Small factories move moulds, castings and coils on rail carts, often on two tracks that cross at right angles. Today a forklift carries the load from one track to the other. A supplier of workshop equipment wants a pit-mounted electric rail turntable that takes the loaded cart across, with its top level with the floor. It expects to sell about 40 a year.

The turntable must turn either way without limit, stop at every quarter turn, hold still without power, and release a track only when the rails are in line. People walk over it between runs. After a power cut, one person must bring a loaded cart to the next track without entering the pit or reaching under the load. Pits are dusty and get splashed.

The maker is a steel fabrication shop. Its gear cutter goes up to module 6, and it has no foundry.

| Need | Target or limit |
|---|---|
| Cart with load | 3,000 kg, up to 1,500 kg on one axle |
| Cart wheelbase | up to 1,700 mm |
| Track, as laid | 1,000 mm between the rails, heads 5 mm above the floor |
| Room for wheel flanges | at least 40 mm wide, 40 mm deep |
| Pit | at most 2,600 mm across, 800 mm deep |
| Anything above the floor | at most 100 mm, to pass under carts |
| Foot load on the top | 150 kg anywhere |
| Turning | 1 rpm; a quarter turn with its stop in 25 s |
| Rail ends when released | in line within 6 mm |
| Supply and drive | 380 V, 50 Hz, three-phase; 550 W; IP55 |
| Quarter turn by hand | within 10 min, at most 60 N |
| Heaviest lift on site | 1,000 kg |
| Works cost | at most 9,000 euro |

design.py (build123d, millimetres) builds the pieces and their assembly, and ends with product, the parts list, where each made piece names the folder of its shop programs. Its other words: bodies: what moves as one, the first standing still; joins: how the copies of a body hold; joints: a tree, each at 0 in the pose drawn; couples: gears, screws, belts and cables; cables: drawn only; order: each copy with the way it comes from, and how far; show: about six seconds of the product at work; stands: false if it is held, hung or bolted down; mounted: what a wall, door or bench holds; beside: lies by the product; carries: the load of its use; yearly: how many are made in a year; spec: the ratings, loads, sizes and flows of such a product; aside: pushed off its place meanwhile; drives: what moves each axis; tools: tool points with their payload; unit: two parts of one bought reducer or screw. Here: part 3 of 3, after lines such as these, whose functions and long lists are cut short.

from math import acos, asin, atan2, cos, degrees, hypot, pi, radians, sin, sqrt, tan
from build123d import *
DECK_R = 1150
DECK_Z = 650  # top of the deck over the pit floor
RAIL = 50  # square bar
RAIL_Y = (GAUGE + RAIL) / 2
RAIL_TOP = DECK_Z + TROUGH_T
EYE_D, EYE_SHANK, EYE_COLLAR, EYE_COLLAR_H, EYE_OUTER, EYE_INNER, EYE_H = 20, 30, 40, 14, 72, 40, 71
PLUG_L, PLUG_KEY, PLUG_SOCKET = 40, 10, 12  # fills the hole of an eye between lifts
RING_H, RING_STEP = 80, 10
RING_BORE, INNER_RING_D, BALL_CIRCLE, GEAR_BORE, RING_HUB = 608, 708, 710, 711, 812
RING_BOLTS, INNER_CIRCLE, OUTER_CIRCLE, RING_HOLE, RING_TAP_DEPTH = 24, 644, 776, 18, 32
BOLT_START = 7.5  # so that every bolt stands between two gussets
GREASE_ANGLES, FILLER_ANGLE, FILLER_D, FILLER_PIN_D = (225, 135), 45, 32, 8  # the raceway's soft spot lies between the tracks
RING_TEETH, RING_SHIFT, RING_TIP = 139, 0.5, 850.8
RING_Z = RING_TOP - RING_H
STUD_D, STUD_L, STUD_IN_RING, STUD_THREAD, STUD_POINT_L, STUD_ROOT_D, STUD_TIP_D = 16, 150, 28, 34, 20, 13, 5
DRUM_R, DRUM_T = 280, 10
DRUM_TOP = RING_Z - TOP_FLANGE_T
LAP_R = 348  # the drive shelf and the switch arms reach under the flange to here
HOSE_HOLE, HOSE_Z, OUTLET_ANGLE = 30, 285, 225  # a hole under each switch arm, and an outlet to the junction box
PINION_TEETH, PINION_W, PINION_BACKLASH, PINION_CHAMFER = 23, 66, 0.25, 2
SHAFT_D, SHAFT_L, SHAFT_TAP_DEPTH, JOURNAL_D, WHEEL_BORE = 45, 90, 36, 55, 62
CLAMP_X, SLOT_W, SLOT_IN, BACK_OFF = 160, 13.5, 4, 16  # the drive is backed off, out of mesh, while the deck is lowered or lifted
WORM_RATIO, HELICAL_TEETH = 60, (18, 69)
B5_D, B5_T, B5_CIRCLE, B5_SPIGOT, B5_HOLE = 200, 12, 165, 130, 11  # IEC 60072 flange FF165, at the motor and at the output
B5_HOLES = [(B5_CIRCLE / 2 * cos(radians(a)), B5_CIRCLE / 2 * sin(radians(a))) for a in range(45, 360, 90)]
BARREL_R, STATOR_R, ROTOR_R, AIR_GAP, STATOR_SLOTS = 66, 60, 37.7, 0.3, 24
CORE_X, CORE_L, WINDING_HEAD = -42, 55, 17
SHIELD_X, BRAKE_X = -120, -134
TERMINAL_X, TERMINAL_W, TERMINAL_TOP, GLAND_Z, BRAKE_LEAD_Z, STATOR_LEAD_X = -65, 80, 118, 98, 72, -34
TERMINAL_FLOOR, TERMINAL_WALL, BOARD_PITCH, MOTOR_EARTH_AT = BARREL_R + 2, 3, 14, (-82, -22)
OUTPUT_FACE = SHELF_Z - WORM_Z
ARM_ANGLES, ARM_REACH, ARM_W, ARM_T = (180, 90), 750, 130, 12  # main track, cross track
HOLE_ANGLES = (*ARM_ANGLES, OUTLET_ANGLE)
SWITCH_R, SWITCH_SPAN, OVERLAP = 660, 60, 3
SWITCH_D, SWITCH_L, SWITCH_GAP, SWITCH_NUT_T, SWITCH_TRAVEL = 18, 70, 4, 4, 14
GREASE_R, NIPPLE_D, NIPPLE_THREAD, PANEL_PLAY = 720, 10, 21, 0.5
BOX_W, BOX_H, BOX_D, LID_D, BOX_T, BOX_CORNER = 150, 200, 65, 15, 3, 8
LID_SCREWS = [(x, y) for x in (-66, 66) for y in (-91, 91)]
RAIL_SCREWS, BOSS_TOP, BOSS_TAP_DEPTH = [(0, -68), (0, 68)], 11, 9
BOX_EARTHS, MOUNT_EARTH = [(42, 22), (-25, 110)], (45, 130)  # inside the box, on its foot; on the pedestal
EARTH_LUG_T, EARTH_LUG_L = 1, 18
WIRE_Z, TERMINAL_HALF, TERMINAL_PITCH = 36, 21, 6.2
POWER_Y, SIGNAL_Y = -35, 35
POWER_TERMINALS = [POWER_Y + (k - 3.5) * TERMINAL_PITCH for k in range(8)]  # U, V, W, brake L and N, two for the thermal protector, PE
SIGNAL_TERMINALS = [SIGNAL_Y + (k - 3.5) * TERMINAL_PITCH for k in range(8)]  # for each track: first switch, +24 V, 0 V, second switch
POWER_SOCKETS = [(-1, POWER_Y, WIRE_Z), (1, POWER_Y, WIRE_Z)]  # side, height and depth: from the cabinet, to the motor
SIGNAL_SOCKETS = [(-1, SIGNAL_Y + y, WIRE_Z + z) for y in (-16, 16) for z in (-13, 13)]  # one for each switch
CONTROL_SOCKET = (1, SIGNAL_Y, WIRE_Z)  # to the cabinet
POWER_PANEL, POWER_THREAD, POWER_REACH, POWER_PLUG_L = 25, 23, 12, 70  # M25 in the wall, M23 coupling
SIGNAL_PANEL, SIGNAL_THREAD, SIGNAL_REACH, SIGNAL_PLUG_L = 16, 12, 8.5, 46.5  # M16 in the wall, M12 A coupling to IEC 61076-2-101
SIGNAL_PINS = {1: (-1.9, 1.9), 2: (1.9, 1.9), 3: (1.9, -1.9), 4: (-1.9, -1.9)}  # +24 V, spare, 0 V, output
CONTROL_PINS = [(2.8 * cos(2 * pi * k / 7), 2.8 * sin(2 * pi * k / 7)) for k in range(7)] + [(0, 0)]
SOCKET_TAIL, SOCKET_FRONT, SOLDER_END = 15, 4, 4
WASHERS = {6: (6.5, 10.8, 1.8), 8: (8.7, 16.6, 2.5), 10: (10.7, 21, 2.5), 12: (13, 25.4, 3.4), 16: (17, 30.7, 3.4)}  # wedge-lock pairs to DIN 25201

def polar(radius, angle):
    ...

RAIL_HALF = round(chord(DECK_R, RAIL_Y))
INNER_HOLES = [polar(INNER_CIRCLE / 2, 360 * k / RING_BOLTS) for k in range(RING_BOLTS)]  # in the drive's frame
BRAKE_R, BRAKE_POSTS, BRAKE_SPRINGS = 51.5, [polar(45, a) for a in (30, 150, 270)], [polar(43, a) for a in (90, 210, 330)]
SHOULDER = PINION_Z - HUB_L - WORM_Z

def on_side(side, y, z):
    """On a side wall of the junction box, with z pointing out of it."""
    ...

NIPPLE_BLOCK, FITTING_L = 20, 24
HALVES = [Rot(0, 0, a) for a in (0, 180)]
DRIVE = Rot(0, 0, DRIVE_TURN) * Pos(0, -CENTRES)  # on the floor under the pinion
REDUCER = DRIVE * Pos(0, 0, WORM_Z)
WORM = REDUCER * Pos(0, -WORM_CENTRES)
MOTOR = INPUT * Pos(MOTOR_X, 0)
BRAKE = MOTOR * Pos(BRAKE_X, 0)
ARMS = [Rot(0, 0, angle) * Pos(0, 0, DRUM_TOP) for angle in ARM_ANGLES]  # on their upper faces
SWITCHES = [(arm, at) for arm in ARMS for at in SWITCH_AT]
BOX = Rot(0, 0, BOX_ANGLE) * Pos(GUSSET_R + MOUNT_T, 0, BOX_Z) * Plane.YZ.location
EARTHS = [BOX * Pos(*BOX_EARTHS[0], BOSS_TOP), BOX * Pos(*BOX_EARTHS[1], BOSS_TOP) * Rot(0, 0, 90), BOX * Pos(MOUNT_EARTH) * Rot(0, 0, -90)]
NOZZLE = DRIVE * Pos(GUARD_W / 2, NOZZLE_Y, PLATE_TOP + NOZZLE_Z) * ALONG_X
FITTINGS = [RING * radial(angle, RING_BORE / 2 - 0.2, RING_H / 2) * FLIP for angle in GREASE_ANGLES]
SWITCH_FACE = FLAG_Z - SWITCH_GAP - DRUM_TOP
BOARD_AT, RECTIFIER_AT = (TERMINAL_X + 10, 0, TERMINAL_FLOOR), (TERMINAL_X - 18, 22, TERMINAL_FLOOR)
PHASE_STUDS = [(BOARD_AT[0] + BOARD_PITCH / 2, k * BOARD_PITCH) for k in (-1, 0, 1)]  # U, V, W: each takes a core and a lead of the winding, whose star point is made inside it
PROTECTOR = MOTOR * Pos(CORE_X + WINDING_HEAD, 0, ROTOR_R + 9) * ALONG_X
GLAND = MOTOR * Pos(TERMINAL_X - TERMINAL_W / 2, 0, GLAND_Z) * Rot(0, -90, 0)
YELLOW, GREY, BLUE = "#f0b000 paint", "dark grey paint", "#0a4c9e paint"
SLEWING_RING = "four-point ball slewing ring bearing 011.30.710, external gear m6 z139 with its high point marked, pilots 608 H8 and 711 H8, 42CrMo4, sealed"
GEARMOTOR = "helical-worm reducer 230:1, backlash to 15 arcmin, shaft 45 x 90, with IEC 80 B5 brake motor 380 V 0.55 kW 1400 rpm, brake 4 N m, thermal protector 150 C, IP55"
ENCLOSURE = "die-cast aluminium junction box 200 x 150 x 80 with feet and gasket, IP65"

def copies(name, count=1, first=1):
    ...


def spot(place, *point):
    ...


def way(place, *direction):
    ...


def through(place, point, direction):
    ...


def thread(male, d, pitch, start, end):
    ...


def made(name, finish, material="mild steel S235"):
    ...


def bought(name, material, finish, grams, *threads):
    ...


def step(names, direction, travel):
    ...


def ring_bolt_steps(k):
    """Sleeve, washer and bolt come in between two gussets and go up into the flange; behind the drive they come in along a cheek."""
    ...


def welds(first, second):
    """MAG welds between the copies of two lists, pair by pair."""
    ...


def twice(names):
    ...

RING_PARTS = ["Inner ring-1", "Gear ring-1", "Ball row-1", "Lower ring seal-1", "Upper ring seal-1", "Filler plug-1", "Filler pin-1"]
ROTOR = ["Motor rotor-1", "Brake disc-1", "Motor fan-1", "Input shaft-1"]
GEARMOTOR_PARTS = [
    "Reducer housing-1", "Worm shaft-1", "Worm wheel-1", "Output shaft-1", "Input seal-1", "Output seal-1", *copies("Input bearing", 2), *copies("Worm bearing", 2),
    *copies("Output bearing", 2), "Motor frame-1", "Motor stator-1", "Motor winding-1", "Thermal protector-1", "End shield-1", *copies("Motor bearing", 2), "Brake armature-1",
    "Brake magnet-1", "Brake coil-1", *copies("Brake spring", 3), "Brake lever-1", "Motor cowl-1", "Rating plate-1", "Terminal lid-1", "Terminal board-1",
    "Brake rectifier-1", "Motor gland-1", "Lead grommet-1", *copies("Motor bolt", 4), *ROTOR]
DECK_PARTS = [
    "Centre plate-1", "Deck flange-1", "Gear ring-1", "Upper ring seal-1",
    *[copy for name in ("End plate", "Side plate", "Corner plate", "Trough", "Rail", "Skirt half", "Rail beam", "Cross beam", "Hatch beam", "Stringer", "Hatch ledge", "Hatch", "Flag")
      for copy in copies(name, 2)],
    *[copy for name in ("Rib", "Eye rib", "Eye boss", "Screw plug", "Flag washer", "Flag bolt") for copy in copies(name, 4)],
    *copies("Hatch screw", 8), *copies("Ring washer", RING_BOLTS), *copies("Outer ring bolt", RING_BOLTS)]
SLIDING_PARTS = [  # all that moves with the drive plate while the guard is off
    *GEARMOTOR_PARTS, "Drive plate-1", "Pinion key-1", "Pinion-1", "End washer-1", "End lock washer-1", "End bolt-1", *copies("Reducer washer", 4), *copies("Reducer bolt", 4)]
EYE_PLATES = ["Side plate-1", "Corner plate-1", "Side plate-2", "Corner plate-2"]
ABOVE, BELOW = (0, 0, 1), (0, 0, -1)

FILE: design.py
OUTWARD, BOX_FRONT = way(DRIVE, 0, -1, 0), way(BOX, 0, 0, 1)


def socket_steps(name, sockets):
    """Each socket goes in from outside the box, and its nut through the open front."""
    return [entry for k, (side, _, _) in enumerate(sockets, 1) for entry in (
        step([f"{name}-{k}"], way(BOX, side, 0, 0), 25),
        {"put": [f"{name} nut-{k}"], "path": [way(BOX, -side * (SOCKET_TAIL + SOLDER_END), 0, 0), way(BOX, 0, 0, BOX_D)]})]


def box_wire(socket, pin, tail, terminal_y, d, finish):
    """From a contact of a socket to its terminal."""
    side, contact = socket[0], BOX * on_side(*socket)
    return {"d": d, "finish": finish, "through": [through(contact, (*pin, -tail), BELOW), through(BOX, (side * TERMINAL_HALF, terminal_y, WIRE_Z), (-side, 0, 0))]}


def switch_wires(k):
    """All switch sockets are wired alike: +24 V on pin 1, 0 V on pin 3, and the output from pin 4 to a terminal of its own."""
    track, second = divmod(k, 2)
    first_output, plus, minus, second_output = SIGNAL_TERMINALS[4 * track:4 * track + 4]
    cores = ((1, plus, "brown plastic"), (3, minus, "blue plastic"), (4, second_output if second else first_output, "black plastic"))
    return [box_wire(SIGNAL_SOCKETS[k], SIGNAL_PINS[pin], SOCKET_TAIL + SOLDER_END, terminal, 1.4, finish) for pin, terminal, finish in cores]


def switch_lead(k):
    """From a position switch back under its arm, across the inside of the drum, out by the outlet and into its plug."""
    track, second = divmod(k, 2)
    (arm, at), (_, plug_y, plug_z), side = SWITCHES[k], SIGNAL_SOCKETS[k], 2 * second - 1
    outlet, turn, inside = Rot(0, 0, OUTLET_ANGLE), OUTLET_ANGLE - ARM_ANGLES[track], DRUM_R - 40
    entry_z, outlet_z, plug_end = HOSE_Z - 4 - DRUM_TOP, HOSE_Z + (4 if track else -4), -BOX_W / 2 - SOCKET_FRONT - SIGNAL_PLUG_L
    return {"d": 5, "finish": "black rubber", "through": [
        through(arm, (*at, SWITCH_FACE - SWITCH_L), BELOW),
        through(arm, (SWITCH_R - 35, at[1], SWITCH_FACE - SWITCH_L - 35), (-1, 0, 0)),
        *[through(arm, (r, side * 4, entry_z), (-1, 0, 0)) for r in (LAP_R + 60, inside)],
        through(Rot(0, 0, OUTLET_ANGLE - turn / 2), (inside * tan(radians(180 - turn) / 4) + side * 4, 0, outlet_z), (0, 1, 0)),
        *[through(outlet, (r, -side * 4, outlet_z), (1, 0, 0)) for r in (inside, LAP_R)],
        through(BOX, (plug_end - 20 - plug_z, plug_y + 5, -20), (0, 0, 1)),
        through(BOX, (plug_end, plug_y, plug_z), (1, 0, 0))]}


def grease_hose(fitting, arm):
    """From the inner ring down inside the drum, out through its wall and along an arm."""
    return {"d": 6, "finish": "black rubber", "through": [
        through(fitting, (0, 0, FITTING_L), ABOVE),
        through(arm, (145, 85, 25), (0, -0.75, -0.65)),
        *[through(arm, (r, 0, HOSE_Z + 4 - DRUM_TOP), (1, 0, 0)) for r in (DRUM_R - 50, LAP_R)],
        *[through(arm, (r, 0, -ARM_T - NIPPLE_BLOCK / 2), (1, 0, 0)) for r in (SWITCH_R - 60, GREASE_R - FITTING_L)]]}


CORE_COLOURS = ["brown plastic", "black plastic", "grey plastic", "red plastic", "blue plastic", "white plastic", "white plastic", "green plastic"]
SIGNAL_COLOURS = 2 * ["black plastic", "brown plastic", "blue plastic", "white plastic"]
LUG_MOUTH = (0, -EARTH_LUG_L, 2.5)

product = {
    "name": "Electric rail turntable, 3 t",
    "yearly": 40,
    "pieces": {
        **{key: value for name in ("Foot ring", "Drum", "Gusset", "Shelf cheek", "Drive shelf", "Jack lug", "Switch arm", "Box mount", "Drive plate")
           for key, value in made(name, GREY).items()},
        **{key: value for name in ("Centre plate", "End plate", "Side plate", "Corner plate", "Trough", "Skirt half", "Rail beam", "Cross beam", "Hatch beam", "Stringer",
                                   "Rib", "Eye rib", "Eye boss", "Hatch ledge", "Hatch", "Pinion guard")
           for key, value in made(name, YELLOW).items()},
        **made("Pedestal flange", GREY, "structural steel S355"),
        **made("Deck flange", YELLOW, "structural steel S355"),
        **made("Rail", "steel", "structural steel S355"),  # its sides take the deck's paint, and only the head stays bare
        **made("Flag", "zinc steel"),
        **made("Hand crank", "zinc steel"),
        **made("Crank bit", "zinc steel", "structural steel S355"),
        **made("Pinion", "steel", "alloy steel 42CrMo4"),
        **made("End washer", "zinc steel", "steel C45"),
        **made("Ring sleeve", "zinc steel", "steel C45"),
        "Guide stud": {**made("Guide stud", "blackened steel", "alloy steel 42CrMo4")["Guide stud"],
                       "threads": [thread(True, STUD_D, 2, (0, 0, z), (0, 0, z + STUD_THREAD)) for z in (0, STUD_L - STUD_POINT_L - STUD_THREAD)]},

        "Inner ring": bought(SLEWING_RING, "alloy steel 42CrMo4", "steel", 48000,
                             *[thread(False, 16, 2, *[spot(Rot(0, 0, BOLT_START), x, y, z) for z in (0, RING_TAP_DEPTH)]) for x, y in INNER_HOLES],
                             *[thread(False, NIPPLE_D, 1, *[(*polar(RING_BORE / 2 + depth, angle), RING_H / 2) for depth in (0, 12)]) for angle in GREASE_ANGLES]),
        "Gear ring": bought(SLEWING_RING, "alloy steel 42CrMo4", "steel", 70000),
        "Ball row": bought(SLEWING_RING, "bearing steel 100Cr6", "chrome", 6900),
        "Lower ring seal": bought(SLEWING_RING, "rubber NBR", "black rubber", 120),
        "Upper ring seal": bought(SLEWING_RING, "rubber NBR", "black rubber", 120),
        "Filler plug": bought(SLEWING_RING, "alloy steel 42CrMo4", "steel", 230),
        "Filler pin": bought(SLEWING_RING, "steel C45", "steel", 22),

        "Motor frame": bought(GEARMOTOR, "aluminium", BLUE, 2900),
        "Motor stator": bought(GEARMOTOR, "electrical steel M400-50A", "steel", 2200),
        "Motor winding": bought(GEARMOTOR, "copper", "copper", 1100),
        "Thermal protector": bought(GEARMOTOR, "brass", "nickel", 2),
        "Motor rotor": bought(GEARMOTOR, "steel C45", "steel", 2700),
        "End shield": bought(GEARMOTOR, "cast iron", BLUE, 1100),
        "Motor bearing": bought(GEARMOTOR, "bearing steel 100Cr6", "chrome", 105),
        "Brake disc": bought(GEARMOTOR, "aluminium", "black", 145),
        "Brake armature": bought(GEARMOTOR, "mild steel S235", "blackened steel", 340),
        "Brake magnet": bought(GEARMOTOR, "mild steel S235", "zinc steel", 1300),
        "Brake coil": bought(GEARMOTOR, "copper", "copper", 280),
        "Brake spring": bought(GEARMOTOR, "spring steel", "steel", 3),
        "Brake lever": bought(GEARMOTOR, "mild steel S235", "blackened steel", 290),
        "Motor fan": bought(GEARMOTOR, "PP", "black plastic", 50),
        "Motor cowl": bought(GEARMOTOR, "steel DC01", BLUE, 1250),
        "Rating plate": bought(GEARMOTOR, "brass C260", "brass", 5),
        "Terminal lid": bought(GEARMOTOR, "aluminium", BLUE, 100),
        "Terminal board": bought(GEARMOTOR, "bakelite", "black plastic", 35),
        "Brake rectifier": bought(GEARMOTOR, "PA6", "black plastic", 20),
        "Motor gland": bought(GEARMOTOR, "PA6", "black plastic", 12),
        "Lead grommet": bought(GEARMOTOR, "rubber NBR", "black rubber", 0.2),
        "Motor bolt": bought(GEARMOTOR, "bolt steel 23MnB4", "zinc steel", 26),
        "Reducer housing": bought(GEARMOTOR, "cast iron", BLUE, 24000,
                                  *[thread(False, 10, 1.5, (x, y, OUTPUT_FACE), (x, y, OUTPUT_FACE - B5_T)) for x, y in B5_HOLES]),
        "Input shaft": bought(GEARMOTOR, "case-hardening steel 16MnCr5", "steel", 290),
        "Worm shaft": bought(GEARMOTOR, "case-hardening steel 16MnCr5", "steel", 2100),
        "Worm wheel": bought(GEARMOTOR, "phosphor bronze", "bronze", 3800),

        "Output shaft": bought(GEARMOTOR, "alloy steel 42CrMo4", "steel", 5700,
                               thread(False, 16, 2, (0, 0, SHOULDER + SHAFT_L), (0, 0, SHOULDER + SHAFT_L - SHAFT_TAP_DEPTH))),
        "Input bearing": bought(GEARMOTOR, "bearing steel 100Cr6", "chrome", 115),
        "Worm bearing": bought(GEARMOTOR, "bearing steel 100Cr6", "chrome", 130),
        "Output bearing": bought(GEARMOTOR, "bearing steel 100Cr6", "chrome", 390),
        "Input seal": bought(GEARMOTOR, "rubber NBR", "black rubber", 10),
        "Output seal": bought(GEARMOTOR, "rubber NBR", "black rubber", 35),

        "Position switch": bought("inductive proximity switch M18 x 1, flush, 8 mm, PNP, 24 V 200 mA, IP67", "brass", "nickel", 70,
                                  thread(True, SWITCH_D, 1, (0, 0, 0), (0, 0, 10 - SWITCH_L))),
        "Switch nut": bought("panel nut M18 x 1", "brass", "nickel", 8, thread(False, SWITCH_D, 1, (0, 0, 0), (0, 0, SWITCH_NUT_T))),
        "Junction box": bought(ENCLOSURE, "aluminium", "light grey paint", 650,
                               *[thread(False, 4, 0.7, (x, y, BOX_D), (x, y, BOX_D - 14)) for x, y in LID_SCREWS],
                               *[thread(False, d, pitch, (x, y, BOSS_TOP), (x, y, BOSS_TOP - BOSS_TAP_DEPTH))
                                 for places, d, pitch in ((RAIL_SCREWS, 4, 0.7), (BOX_EARTHS, 5, 0.8)) for x, y in places]),
        "Box lid": bought(ENCLOSURE.replace("junction box", "lid for junction box"), "aluminium", "light grey paint", 320),
        "Terminal rail": bought("sixteen feed-through terminals 4 mm2, 800 V 32 A, on a 35 mm DIN rail", "PA6", "grey plastic", 210),
        "Earth lug": bought("ring terminal M5, 2.5 mm2", "copper", "tin", 2),
        "Power socket": bought("circular connector M23, 3 + PE + 4, keyed panel socket, 630 V 28 A, IP67", "brass", "nickel", 75,
                               thread(True, POWER_PANEL, 1.5, (0, 0, 0), (0, 0, -SOCKET_TAIL)), thread(True, POWER_THREAD, 1, (0, 0, SOCKET_FRONT + POWER_REACH), (0, 0, SOCKET_FRONT))),
        "Power socket nut": bought("panel nut M25 x 1.5", "brass", "nickel", 10, thread(False, POWER_PANEL, 1.5, (0, 0, 0), (0, 0, 4))),
        "Motor plug": bought("circular cable plug M23, 3 + PE + 4, keyed, 630 V 28 A, IP67", "brass", "nickel", 120, thread(False, POWER_THREAD, 1, (0, 0, 0), (0, 0, POWER_REACH))),
        **{name: bought(f"circular connector M12 A, {pins} pins, keyed panel socket, {rating}, IP67", "brass", "nickel", 22,
                        thread(True, SIGNAL_PANEL, 1.5, (0, 0, 0), (0, 0, -SOCKET_TAIL)), thread(False, SIGNAL_THREAD, 1, (0, 0, SOCKET_FRONT), (0, 0, SOCKET_FRONT - 9)))
           for name, pins, rating in (("Signal socket", 4, "250 V 4 A"), ("Control socket", 8, "30 V 2 A"))},
        **{name: bought("panel nut M16 x 1.5", "brass", "nickel", 3, thread(False, SIGNAL_PANEL, 1.5, (0, 0, 0), (0, 0, 3))) for name in ("Signal socket nut", "Control socket nut")},
        "Switch plug": bought("circular cable plug M12 A, 4 pins, keyed, 250 V 4 A, IP67", "PA6", "black plastic", 23, thread(True, SIGNAL_THREAD, 1, (0, 0, 0), (0, 0, -SIGNAL_REACH))),
        "Power cap": bought("sealing cap M23 x 1, IP67", "brass", "nickel", 35, thread(False, POWER_THREAD, 1, (0, 0, 0), (0, 0, POWER_REACH))),
        "Signal cap": bought("sealing cap M12 x 1, IP67", "PA6", "black plastic", 2, thread(True, SIGNAL_THREAD, 1, (0, 0, 0), (0, 0, -SIGNAL_REACH))),
        "Grease point": bought("bulkhead elbow M10 x 1 with grease nipple DIN 71412, for 6 mm hose", "steel", "zinc steel", 55, thread(True, NIPPLE_D, 1, (0, 0, 0), (0, 0, NIPPLE_THREAD))),
        "Grease nozzle": bought("bulkhead grease nipple DIN 71412 A, M10 x 1, with spout", "steel", "zinc steel", 14, thread(True, NIPPLE_D, 1, (0, 0, 0), (0, 0, -9))),
        "Hose fitting": bought("grease hose fitting M10 x 1 taper, for 6 mm hose", "steel", "zinc steel", 18, thread(True, NIPPLE_D, 1, (0, 0, 0), (0, 0, -8))),
        "Hose grommet": bought("rubber grommet for a 30 mm hole, 30 x 22, 10 mm panel", "rubber EPDM", "black rubber", 9),
        "Lifting eye": bought("eye bolt DIN580 M20, 1200 kg, steel C15E, zinc-plated", "forged steel C15E", "zinc steel", 419, thread(True, EYE_D, 2.5, (0, 0, -EYE_SHANK), (0, 0, 0))),
        "Screw plug": bought("hexagon socket set screw M20 x 40, ISO 4026, zinc-plated", "alloy steel 42CrMo4", "zinc steel", 68, thread(True, EYE_D, 2.5, (0, 0, -PLUG_L), (0, 0, 0))),
        **{name: bought("wedge-lock washer pair M{}, DIN 25201, {} x {} x {}".format(d, *WASHERS[d]), "spring steel", "zinc steel", grams) for name, d, grams in (
            ("Guard washer", 6, 0.7), ("Flag washer", 8, 2.8), ("Lug washer", 8, 2.8), ("Reducer washer", 10, 4.4), ("Clamp washer", 12, 9), ("End lock washer", 16, 13))},
        "Earth lock washer": bought("spring lock washer M5, DIN 127 B, 5.1 x 9.2 x 1.2", "spring steel", "zinc steel", 0.4),
        "Pinion key": bought("parallel key DIN6885 A 14 x 9 x 80, steel C45", "steel C45", "bright steel", 76),
        **{name: {"bought": standard, "finish": "zinc steel"} for name, standard in {
            "Outer ring bolt": "ISO4017 M16x90", "Inner ring bolt": "ISO4017 M16x110", "Stud nut": "ISO4032 M16", "Ring washer": "ISO7089 M16",  # class 10.9 at 250 N m, on hardened washers
            "End bolt": "ISO4017 M16x40",  # 100 N m
            "Hatch screw": "ISO7380 M10x20", "Box screw": "ISO4762 M5x12",  # both with medium thread locker
            "Flag bolt": "ISO4017 M8x16", "Lug bolt": "ISO4017 M8x30", "Reducer bolt": "ISO4017 M10x30", "Clamp bolt": "ISO4017 M12x35",
            "Jack screw": "ISO4017 M12x70", "Jack nut": "ISO4032 M12", "Guard screw": "ISO4762 M6x12", "Earth screw": "ISO4762 M5x10",
            "Lid screw": "ISO4762 M4x25", "Terminal screw": "ISO4762 M4x8", "Grease point nut": "ISO4035 M10x1", "Nozzle nut": "ISO4035 M10x1"}.items()},
    },
    "bodies": {
        "base": ["Foot ring-1"],
        "deck": DECK_PARTS,
        "pinion": ["Output shaft-1", "Worm wheel-1", "Pinion key-1", "Pinion-1", "End washer-1", "End lock washer-1", "End bolt-1"],
        "worm": ["Worm shaft-1"],
        "rotor": ROTOR,
    },
    "joins": [
        *welds(["Drum-1"], ["Foot ring-1", "Pedestal flange-1", *copies("Gusset", 6), *copies("Shelf cheek", 2)]),
        *welds(["Foot ring-1"], ["Box mount-1", *copies("Gusset", 6), *copies("Shelf cheek", 2)]),
        *welds(["Pedestal flange-1"], ["Drive shelf-1", *copies("Switch arm", 2), *copies("Gusset", 6), *copies("Shelf cheek", 2)]),
        *welds(["Drive shelf-1"], copies("Shelf cheek", 2)),
        *welds(["Box mount-1"], ["Gusset-6"]),
        *welds(["Centre plate-1"], [copy for name in ("End plate", "Trough", "Cross beam", "Hatch beam", "Stringer") for copy in copies(name, 2)]),
        *[join for name in ("Trough", "Skirt half") for join in welds(twice(copies("End plate", 2)), 2 * copies(name, 2))],
        *[join for name in ("Hatch beam", "Hatch ledge") for join in welds(copies("End plate", 2), copies(name, 2))],
        *[join for name in ("Side plate", "Corner plate", "Rail", "Rail beam") for join in welds(copies("Trough", 2), copies(name, 2))],
        *[join for name in ("Side plate", "Corner plate", "Rail beam") for join in welds(copies("Skirt half", 2), copies(name, 2))],
        *welds(copies("Side plate", 2), copies("Corner plate", 2)),
        *welds(["Skirt half-1"], ["Skirt half-2"]),
        *[join for name in ("Cross beam", "Hatch beam") for join in welds(twice(copies("Rail beam", 2)), 2 * copies(name, 2))],
        *welds(twice(copies("Cross beam", 2)), 2 * copies("Stringer", 2)),
        *welds(copies("Hatch beam", 2), copies("Hatch ledge", 2)),
        *welds(["Deck flange-1"], copies("Cross beam", 2) + copies("Stringer", 2)),
        *[join for name in ("Rib", "Eye rib") for join in welds(twice(copies("Skirt half", 2)), copies(name, 4))],
        *welds(twice(copies("Rail beam", 2)), copies("Rib", 4)),
        *welds(twice(copies("Side plate", 2)), copies("Rib", 4)),
        *welds(EYE_PLATES, copies("Eye rib", 4)),
        *welds(EYE_PLATES, copies("Eye boss", 4)),
        *welds(copies("Eye rib", 4), copies("Eye boss", 4)),
        *welds(["Hand crank-1"], ["Crank bit-1"]),
        ["Pinion-1", "Output shaft-1", "press"],
    ],
    "joints": [
        {"name": "slew", "type": "hinge", "on": "base", "moves": "deck", "at": [0, 0, RING_Z + RING_H / 2], "axis": [0, 0, 1]},
        {"name": "pinion", "type": "hinge", "on": "base", "moves": "pinion", "at": spot(REDUCER, 0, 0, 0), "axis": [0, 0, 1]},
        {"name": "worm", "type": "hinge", "on": "base", "moves": "worm", "at": spot(WORM, 0, 0, 0), "axis": way(WORM, 1, 0, 0)},
        {"name": "rotor", "type": "hinge", "on": "base", "moves": "rotor", "at": spot(MOTOR, CORE_X, 0, 0), "axis": way(MOTOR, 1, 0, 0)},
    ],
    "couples": [
        {"follows": "pinion", "drive": "slew", "ratio": -RING_TEETH / PINION_TEETH, "between": ["Pinion-1", "Gear ring-1"]},
        {"follows": "worm", "drive": "pinion", "ratio": WORM_RATIO, "between": ["Worm shaft-1", "Worm wheel-1"], "unit": True},
        {"follows": "rotor", "drive": "worm", "ratio": -HELICAL_TEETH[1] / HELICAL_TEETH[0], "between": ["Input shaft-1", "Worm shaft-1"], "unit": True},
    ],
    # 3.75 N m x 230 x 139 / 23 at 52% efficiency is 2700 N m, and the inverter's torque limit of 120% gives 3200. 1400 rpm / 1390 is 6 deg/s.
    # The loaded deck asks for 1150 N m, speeding up included. The brake holds 5500 N m; an emergency stop reaches about as much as that limit.
    # The pinion's shrink fit carries all of these without slipping; its key alone would bear 120 MPa at the limit and 205 MPa when the brake slips.
    "drives": [{"joint": "slew", "by": ["Motor stator-1", "Motor rotor-1"], "rated": 2700, "peak": 3200, "speed": 6, "brake": True}],
    "tools": [{"on": "Rail-1", "at": [0, 0, RAIL_TOP], "payload_kg": 3000}],  # the middle of a cart that stands on both rails
    # The cabinet beside the pit, still to be designed (breaker, isolator, contactor, 0.75 kW inverter, 24 V supply with battery, brake relay, interlock, pendant), plugs into Power socket-1 and Control socket-1.
    # Caps keep these two sealed until then. Both are sold with pins, not with the hollow contacts of the others, so that no plug has live pins
    # Motor rail: inverter, 0 to 380 V three-phase, 1.5 A, 1.8 A peak; terminals U, V, W, Power socket-2, 1.5 mm2 cores of the motor cable, terminal board, winding.
    # Brake rail: brake relay, 220 V 0.25 A, never from the inverter; terminals L, N, two more cores of the motor cable, rectifier, 99 V DC to the coil.
    # Control rail: 24 V DC supply, 0.1 A; a three-core lead from each of the four Signal sockets to its switch; four signals come back to the cabinet.
    # The deck turns only while one of the pendant's two buttons is held, and each stop needs a new press. A switch can slow or stop it, and never starts it.
    # At rest with the brake closed, switches 1 and 2 both on release the main track, and 3 and 4 the cross track; in any other state both tracks are barred.
    # If a switch drops out at rest, or a flag passes a pair without both coming on, as with a broken lead, a fault latches: contactor and brake relay drop,
    # and stay off until the key reset at the cabinet. After a reset or a power cut between tracks, a held button gives only creep, up to the next pair.
    # The thermal protector, on two more cores of the motor cable, lies in the contactor's coil circuit; so does a switch on the hand crank's hook in the well.
    # Earth: PE terminal, to the motor through its cable, to a boss in the box, and from the box's foot by a strap to the pedestal. The fan is on the motor's shaft.
    # The pendant's emergency stop drops the main contactor and the brake relay, so the motor is dead and the springs close the brake.
    "cables": [
        {"d": 11, "finish": "black rubber", "through": [
            through(BOX, (BOX_W / 2 + SOCKET_FRONT + POWER_PLUG_L, POWER_Y, WIRE_Z), (1, 0, 0)),
            through(MOTOR, (-222, 85, GLAND_Z - 5), (0.25, -1, 0.15)),
            through(GLAND, (0, 0, 45), BELOW),
            through(GLAND, (0, 0, -6), BELOW)]},
        *[{"d": 2.6, "finish": finish, "through": [through(GLAND, (0, 0.22 * y, -6), BELOW), through(MOTOR, (x, y, TERMINAL_FLOOR + 19), (1, 0, -0.6))]}
          for (x, y), finish in zip(PHASE_STUDS, CORE_COLOURS)],
        *[{"d": 2, "finish": finish, "through": [through(GLAND, (-3, 1 + side, -6), BELOW),
                                                 through(MOTOR, (RECTIFIER_AT[0] + 4 * side, RECTIFIER_AT[1] - 6, TERMINAL_FLOOR + 18), (0.2, 0.8, -0.6))]}
          for side, finish in zip((-1, 1), CORE_COLOURS[3:])],
        *[{"d": 1.4, "finish": "white plastic", "through": [
            through(GLAND, (3, side, -6), BELOW),
            through(MOTOR, (STATOR_LEAD_X - 14, side * 3.3, GLAND_Z), (1, 0, -0.3)),
            through(MOTOR, (STATOR_LEAD_X + 2, side * 3.3, TERMINAL_FLOOR), BELOW),
            through(MOTOR, (STATOR_LEAD_X + 2, side * 3.3, STATOR_R + 2.5), BELOW),
            through(MOTOR, (STATOR_LEAD_X + 6, side * 3, STATOR_R - 3), (1, 0, -0.45)),
            through(PROTECTOR, (-4.5, side * 2, 2), (1, 0, 0.3))]} for side in (-1, 1)],
        {"d": 2.6, "finish": "green plastic", "through": [through(GLAND, (-3, -3, -6), BELOW), through(MOTOR, (*MOTOR_EARTH_AT, TERMINAL_FLOOR + 8), (0.2, -0.6, -0.8))]},
        *[{"d": 2, "finish": finish, "through": [
            through(MOTOR, (x, y, TERMINAL_FLOOR + 17), (1, -y / BOARD_PITCH, 0)),
            through(MOTOR, (STATOR_LEAD_X - 1, y / 6, TERMINAL_FLOOR), BELOW),
            through(MOTOR, (STATOR_LEAD_X - 1, y / 6, ROTOR_R + 17), BELOW)]} for (x, y), finish in zip(PHASE_STUDS, CORE_COLOURS)],
        {"d": 3, "finish": "red plastic", "through": [
            through(MOTOR, (RECTIFIER_AT[0], RECTIFIER_AT[1] - 12, BRAKE_LEAD_Z), (-0.5, -0.85, 0)),
            through(MOTOR, (TERMINAL_X - TERMINAL_W / 2 + 6, 0, BRAKE_LEAD_Z), (-1, 0, 0)),
            through(MOTOR, (BRAKE_X - 10, 0, BRAKE_LEAD_Z), (-1, 0, 0)),
            through(BRAKE, (-38, 0, BRAKE_R), BELOW)]},
        *[box_wire(socket, (0, (k - 3.5) * 2.8), SOCKET_TAIL, terminal, 2.6, CORE_COLOURS[k]) for socket in POWER_SOCKETS for k, terminal in enumerate(POWER_TERMINALS)],
        *[wire for k in range(len(SWITCHES)) for wire in switch_wires(k)],
        *[box_wire(CONTROL_SOCKET, pin, SOCKET_TAIL + SOLDER_END, terminal, 1.4, finish) for pin, terminal, finish in zip(CONTROL_PINS, SIGNAL_TERMINALS, SIGNAL_COLOURS)],
        {"d": 2.6, "finish": "green plastic", "through": [through(BOX, (TERMINAL_HALF, POWER_TERMINALS[-1], WIRE_Z - 10), (1, 0, 0)), through(EARTHS[0], LUG_MOUTH, (0, 1, 0))]},
        {"d": 2.6, "finish": "green plastic", "through": [through(EARTHS[1], LUG_MOUTH, (0, -1, 0)), through(EARTHS[2], LUG_MOUTH, (0, 1, 0))]},
        *[switch_lead(k) for k in range(len(SWITCHES))],
        *[grease_hose(fitting, arm) for fitting, arm in zip(FITTINGS, ARMS)],
    ],
    "order": [  # the deck is welded upside down, and each weldment is machined and painted before anything is bolted to it
        step(["Foot ring-1"], ABOVE, 50),
        step(["Drum-1"], ABOVE, 50),
        step(copies("Gusset", 6) + copies("Shelf cheek", 2), ABOVE, 330),
        step(["Drive shelf-1"], ABOVE, 60),
        step(["Box mount-1"], BOX_FRONT, 60),
        step(["Pedestal flange-1"], ABOVE, 40),
        *[step([f"Switch arm-{k}"], way(arm, 1, 0, 0), 170) for k, arm in enumerate(ARMS, 1)],
        {"group": "drive", "steps": [
            step(GEARMOTOR_PARTS, ABOVE, 50),
            step(["Drive plate-1"], ABOVE, 140),
            step(copies("Reducer washer", 4), ABOVE, 110),
            step(copies("Reducer bolt", 4), ABOVE, 130),
            step(["Pinion key-1"], OUTWARD, 120),
            step(["Pinion-1"], ABOVE, 110),
            step(["End washer-1"], ABOVE, 20),
            step(["End lock washer-1"], ABOVE, 20),
            step(["End bolt-1"], ABOVE, 55)]},
        step(["@drive"], OUTWARD, 350),
        step(copies("Clamp washer", 4), ABOVE, 120),
        step(copies("Clamp bolt", 4), ABOVE, 150),  # left slack, with the drive backed off to the end of its slots
        step(copies("Jack lug", 2), OUTWARD, 40),
        step(copies("Lug washer", 4), OUTWARD, 40),
        step(copies("Lug bolt", 4), OUTWARD, 60),
        step(copies("Switch nut", 4, 5), BELOW, 60),
        step(copies("Position switch", 4), BELOW, 100),
        step(copies("Switch nut", 4), ABOVE, 50),
        *[step([f"Hose grommet-{k}"], way(Rot(0, 0, angle), -1, 0, 0), 30) for k, angle in enumerate(HOLE_ANGLES, 1)],
        step(copies("Grease point", 2), BELOW, 80),
        step(copies("Grease point nut", 2), ABOVE, 40),
        {"group": "junction box", "steps": [
            step(["Junction box-1"], BOX_FRONT, 20),
            *socket_steps("Power socket", POWER_SOCKETS),
            *socket_steps("Signal socket", SIGNAL_SOCKETS),
            *socket_steps("Control socket", [CONTROL_SOCKET]),
            step(["Terminal rail-1"], BOX_FRONT, 70),
            step(copies("Terminal screw", 2), BOX_FRONT, 70)]},
        step(["@junction box"], BOX_FRONT, 120),
        step(copies("Box screw", 4) + copies("Earth lug", 3), BOX_FRONT, 90),
        step(copies("Earth lock washer", 3), BOX_FRONT, 90),
        step(copies("Earth screw", 3), BOX_FRONT, 90),
        step(["Box lid-1"], BOX_FRONT, 40),
        step(copies("Lid screw", 4), BOX_FRONT, 40),
        step(["Motor plug-1", "Signal cap-1"], way(BOX, 1, 0, 0), 30),
        step([*copies("Switch plug", 4), "Power cap-1"], way(BOX, -1, 0, 0), 30),
        {"group": "deck", "steps": [
            step(["Centre plate-1"], ABOVE, 20),
            step(copies("End plate", 2), ABOVE, 20),
            step(copies("Trough", 2), ABOVE, 70),
            step(copies("Side plate", 2), BELOW, 70),
            step(copies("Corner plate", 2), BELOW, 70),
            step(copies("Rail beam", 2), BELOW, 30),
            step(copies("Cross beam", 2), BELOW, 200),
            step(copies("Stringer", 2), BELOW, 200),
            step(copies("Hatch beam", 2), BELOW, 200),
            step(copies("Hatch ledge", 2) + copies("Eye boss", 4), BELOW, 200),
            step(copies("Rib", 4) + copies("Eye rib", 4), BELOW, 200),
            step(["Skirt half-1"], BELOW, 200),
            step(["Skirt half-2"], BELOW, 200),
            step(["Deck flange-1"], BELOW, 40),
            step(copies("Rail", 2), ABOVE, 70),  # welded last, against gauge bars; the ring's seat is then cut true to them
            step(RING_PARTS, BELOW, 40),
            step(copies("Ring washer", RING_BOLTS), BELOW, 30),
            step(copies("Outer ring bolt", RING_BOLTS), BELOW, 120),
            step(copies("Guide stud", 2), BELOW, 40),
            *[step([f"Hose fitting-{k}"], way(place, 0, 0, 1), 20) for k, place in enumerate(FITTINGS, 1)]]},
        # The studs enter the flange 120 mm before the seat, and the ring passes clear of the pinion. On site the pedestal is levelled and anchored before this.
        {**step(["@deck"], ABOVE, 240), "aside": {copy: way(DRIVE, 0, -BACK_OFF, 0) for copy in SLIDING_PARTS}},
        *[fitting for k in range(RING_BOLTS) for fitting in ring_bolt_steps(k)],
        # The deck is pushed round until the ring's three marked teeth face the pinion; a hatch then stands over the drive, and the guard is still off.
        # The jack screws push the pinion in until, with one pair of flanks touching, a feeler gauge of 0.25 mm passes between the other pair and one of 0.3 mm doesn't.
        # Clamp bolts and jack nuts are tightened, and the gap is gauged again. The play at the rail ends is no measure of it, as that holds the worm's backlash too.
        step(copies("Jack nut", 2), OUTWARD, 60),
        step(copies("Jack screw", 2), OUTWARD, 90),
        {"group": "guard", "steps": [
            step(["Pinion guard-1"], ABOVE, 20),
            step(["Grease nozzle-1"], way(NOZZLE, 0, 0, 1), 50),
            step(["Nozzle nut-1"], way(NOZZLE, 0, 0, -1), 30)]},
        step(["@guard"], OUTWARD, 200),
        step(copies("Guard washer", 2), OUTWARD, 30),
        step(copies("Guard screw", 2), OUTWARD, 40),
        *[{"put": names, "path": [way(half, 100, 0, 0), [0, 0, 330]]}  # down through the hatch
          for k, half in enumerate(HALVES) for names in ([f"Flag-{k + 1}"], copies("Flag washer", 2, 2 * k + 1), copies("Flag bolt", 2, 2 * k + 1))],
        step(copies("Hatch", 2), ABOVE, 30),
        step(copies("Hatch screw", 8) + copies("Screw plug", 4), ABOVE, 50),  # the plugs follow the eyes on which the deck came down
        {"group": "crank", "steps": [
            step(["Hand crank-1"], ABOVE, 20),
            step(["Crank bit-1"], (-1, 0, 0), 20)]},
        step(["@crank"], (0, 1, 0), 550),
        step(copies("Lifting eye", 4), ABOVE, 50),
    ],
    "show": [{"move": {"slew": 90}, "seconds": 1.5}, {"move": {"slew": 90}, "seconds": 0.4}, {"move": {"slew": 180}, "seconds": 1.5}, {"move": {"slew": 360}, "seconds": 3}],
    "carries": [{"on": copies("Rail", 2), "newtons": 29430}],
    "stands": False,
    "mounted": ["Foot ring-1"],  # by eight M20 anchors, three levelling screws and grout, which belong to the pit
    "beside": ["Hand crank-1", "Crank bit-1", *copies("Lifting eye", 4)],  # loose tools
    "spec": {
        "grams": 1100000,
        "size": [2 * DECK_R, 2 * DECK_R, DECK_Z + 5.5],  # over the heads of the hatch screws
        "volts": 380, "watts": 550, "ip": 55,
        "loads": [{"on": f"Rail-{k}", "newtons": 7360, "way": [0, 0, -1], "at": [RAIL_HALF - RAIL, side * RAIL_Y, RAIL_TOP]} for k, side in ((1, 1), (2, -1))],  # a 1.5 t axle as it enters
    },
}
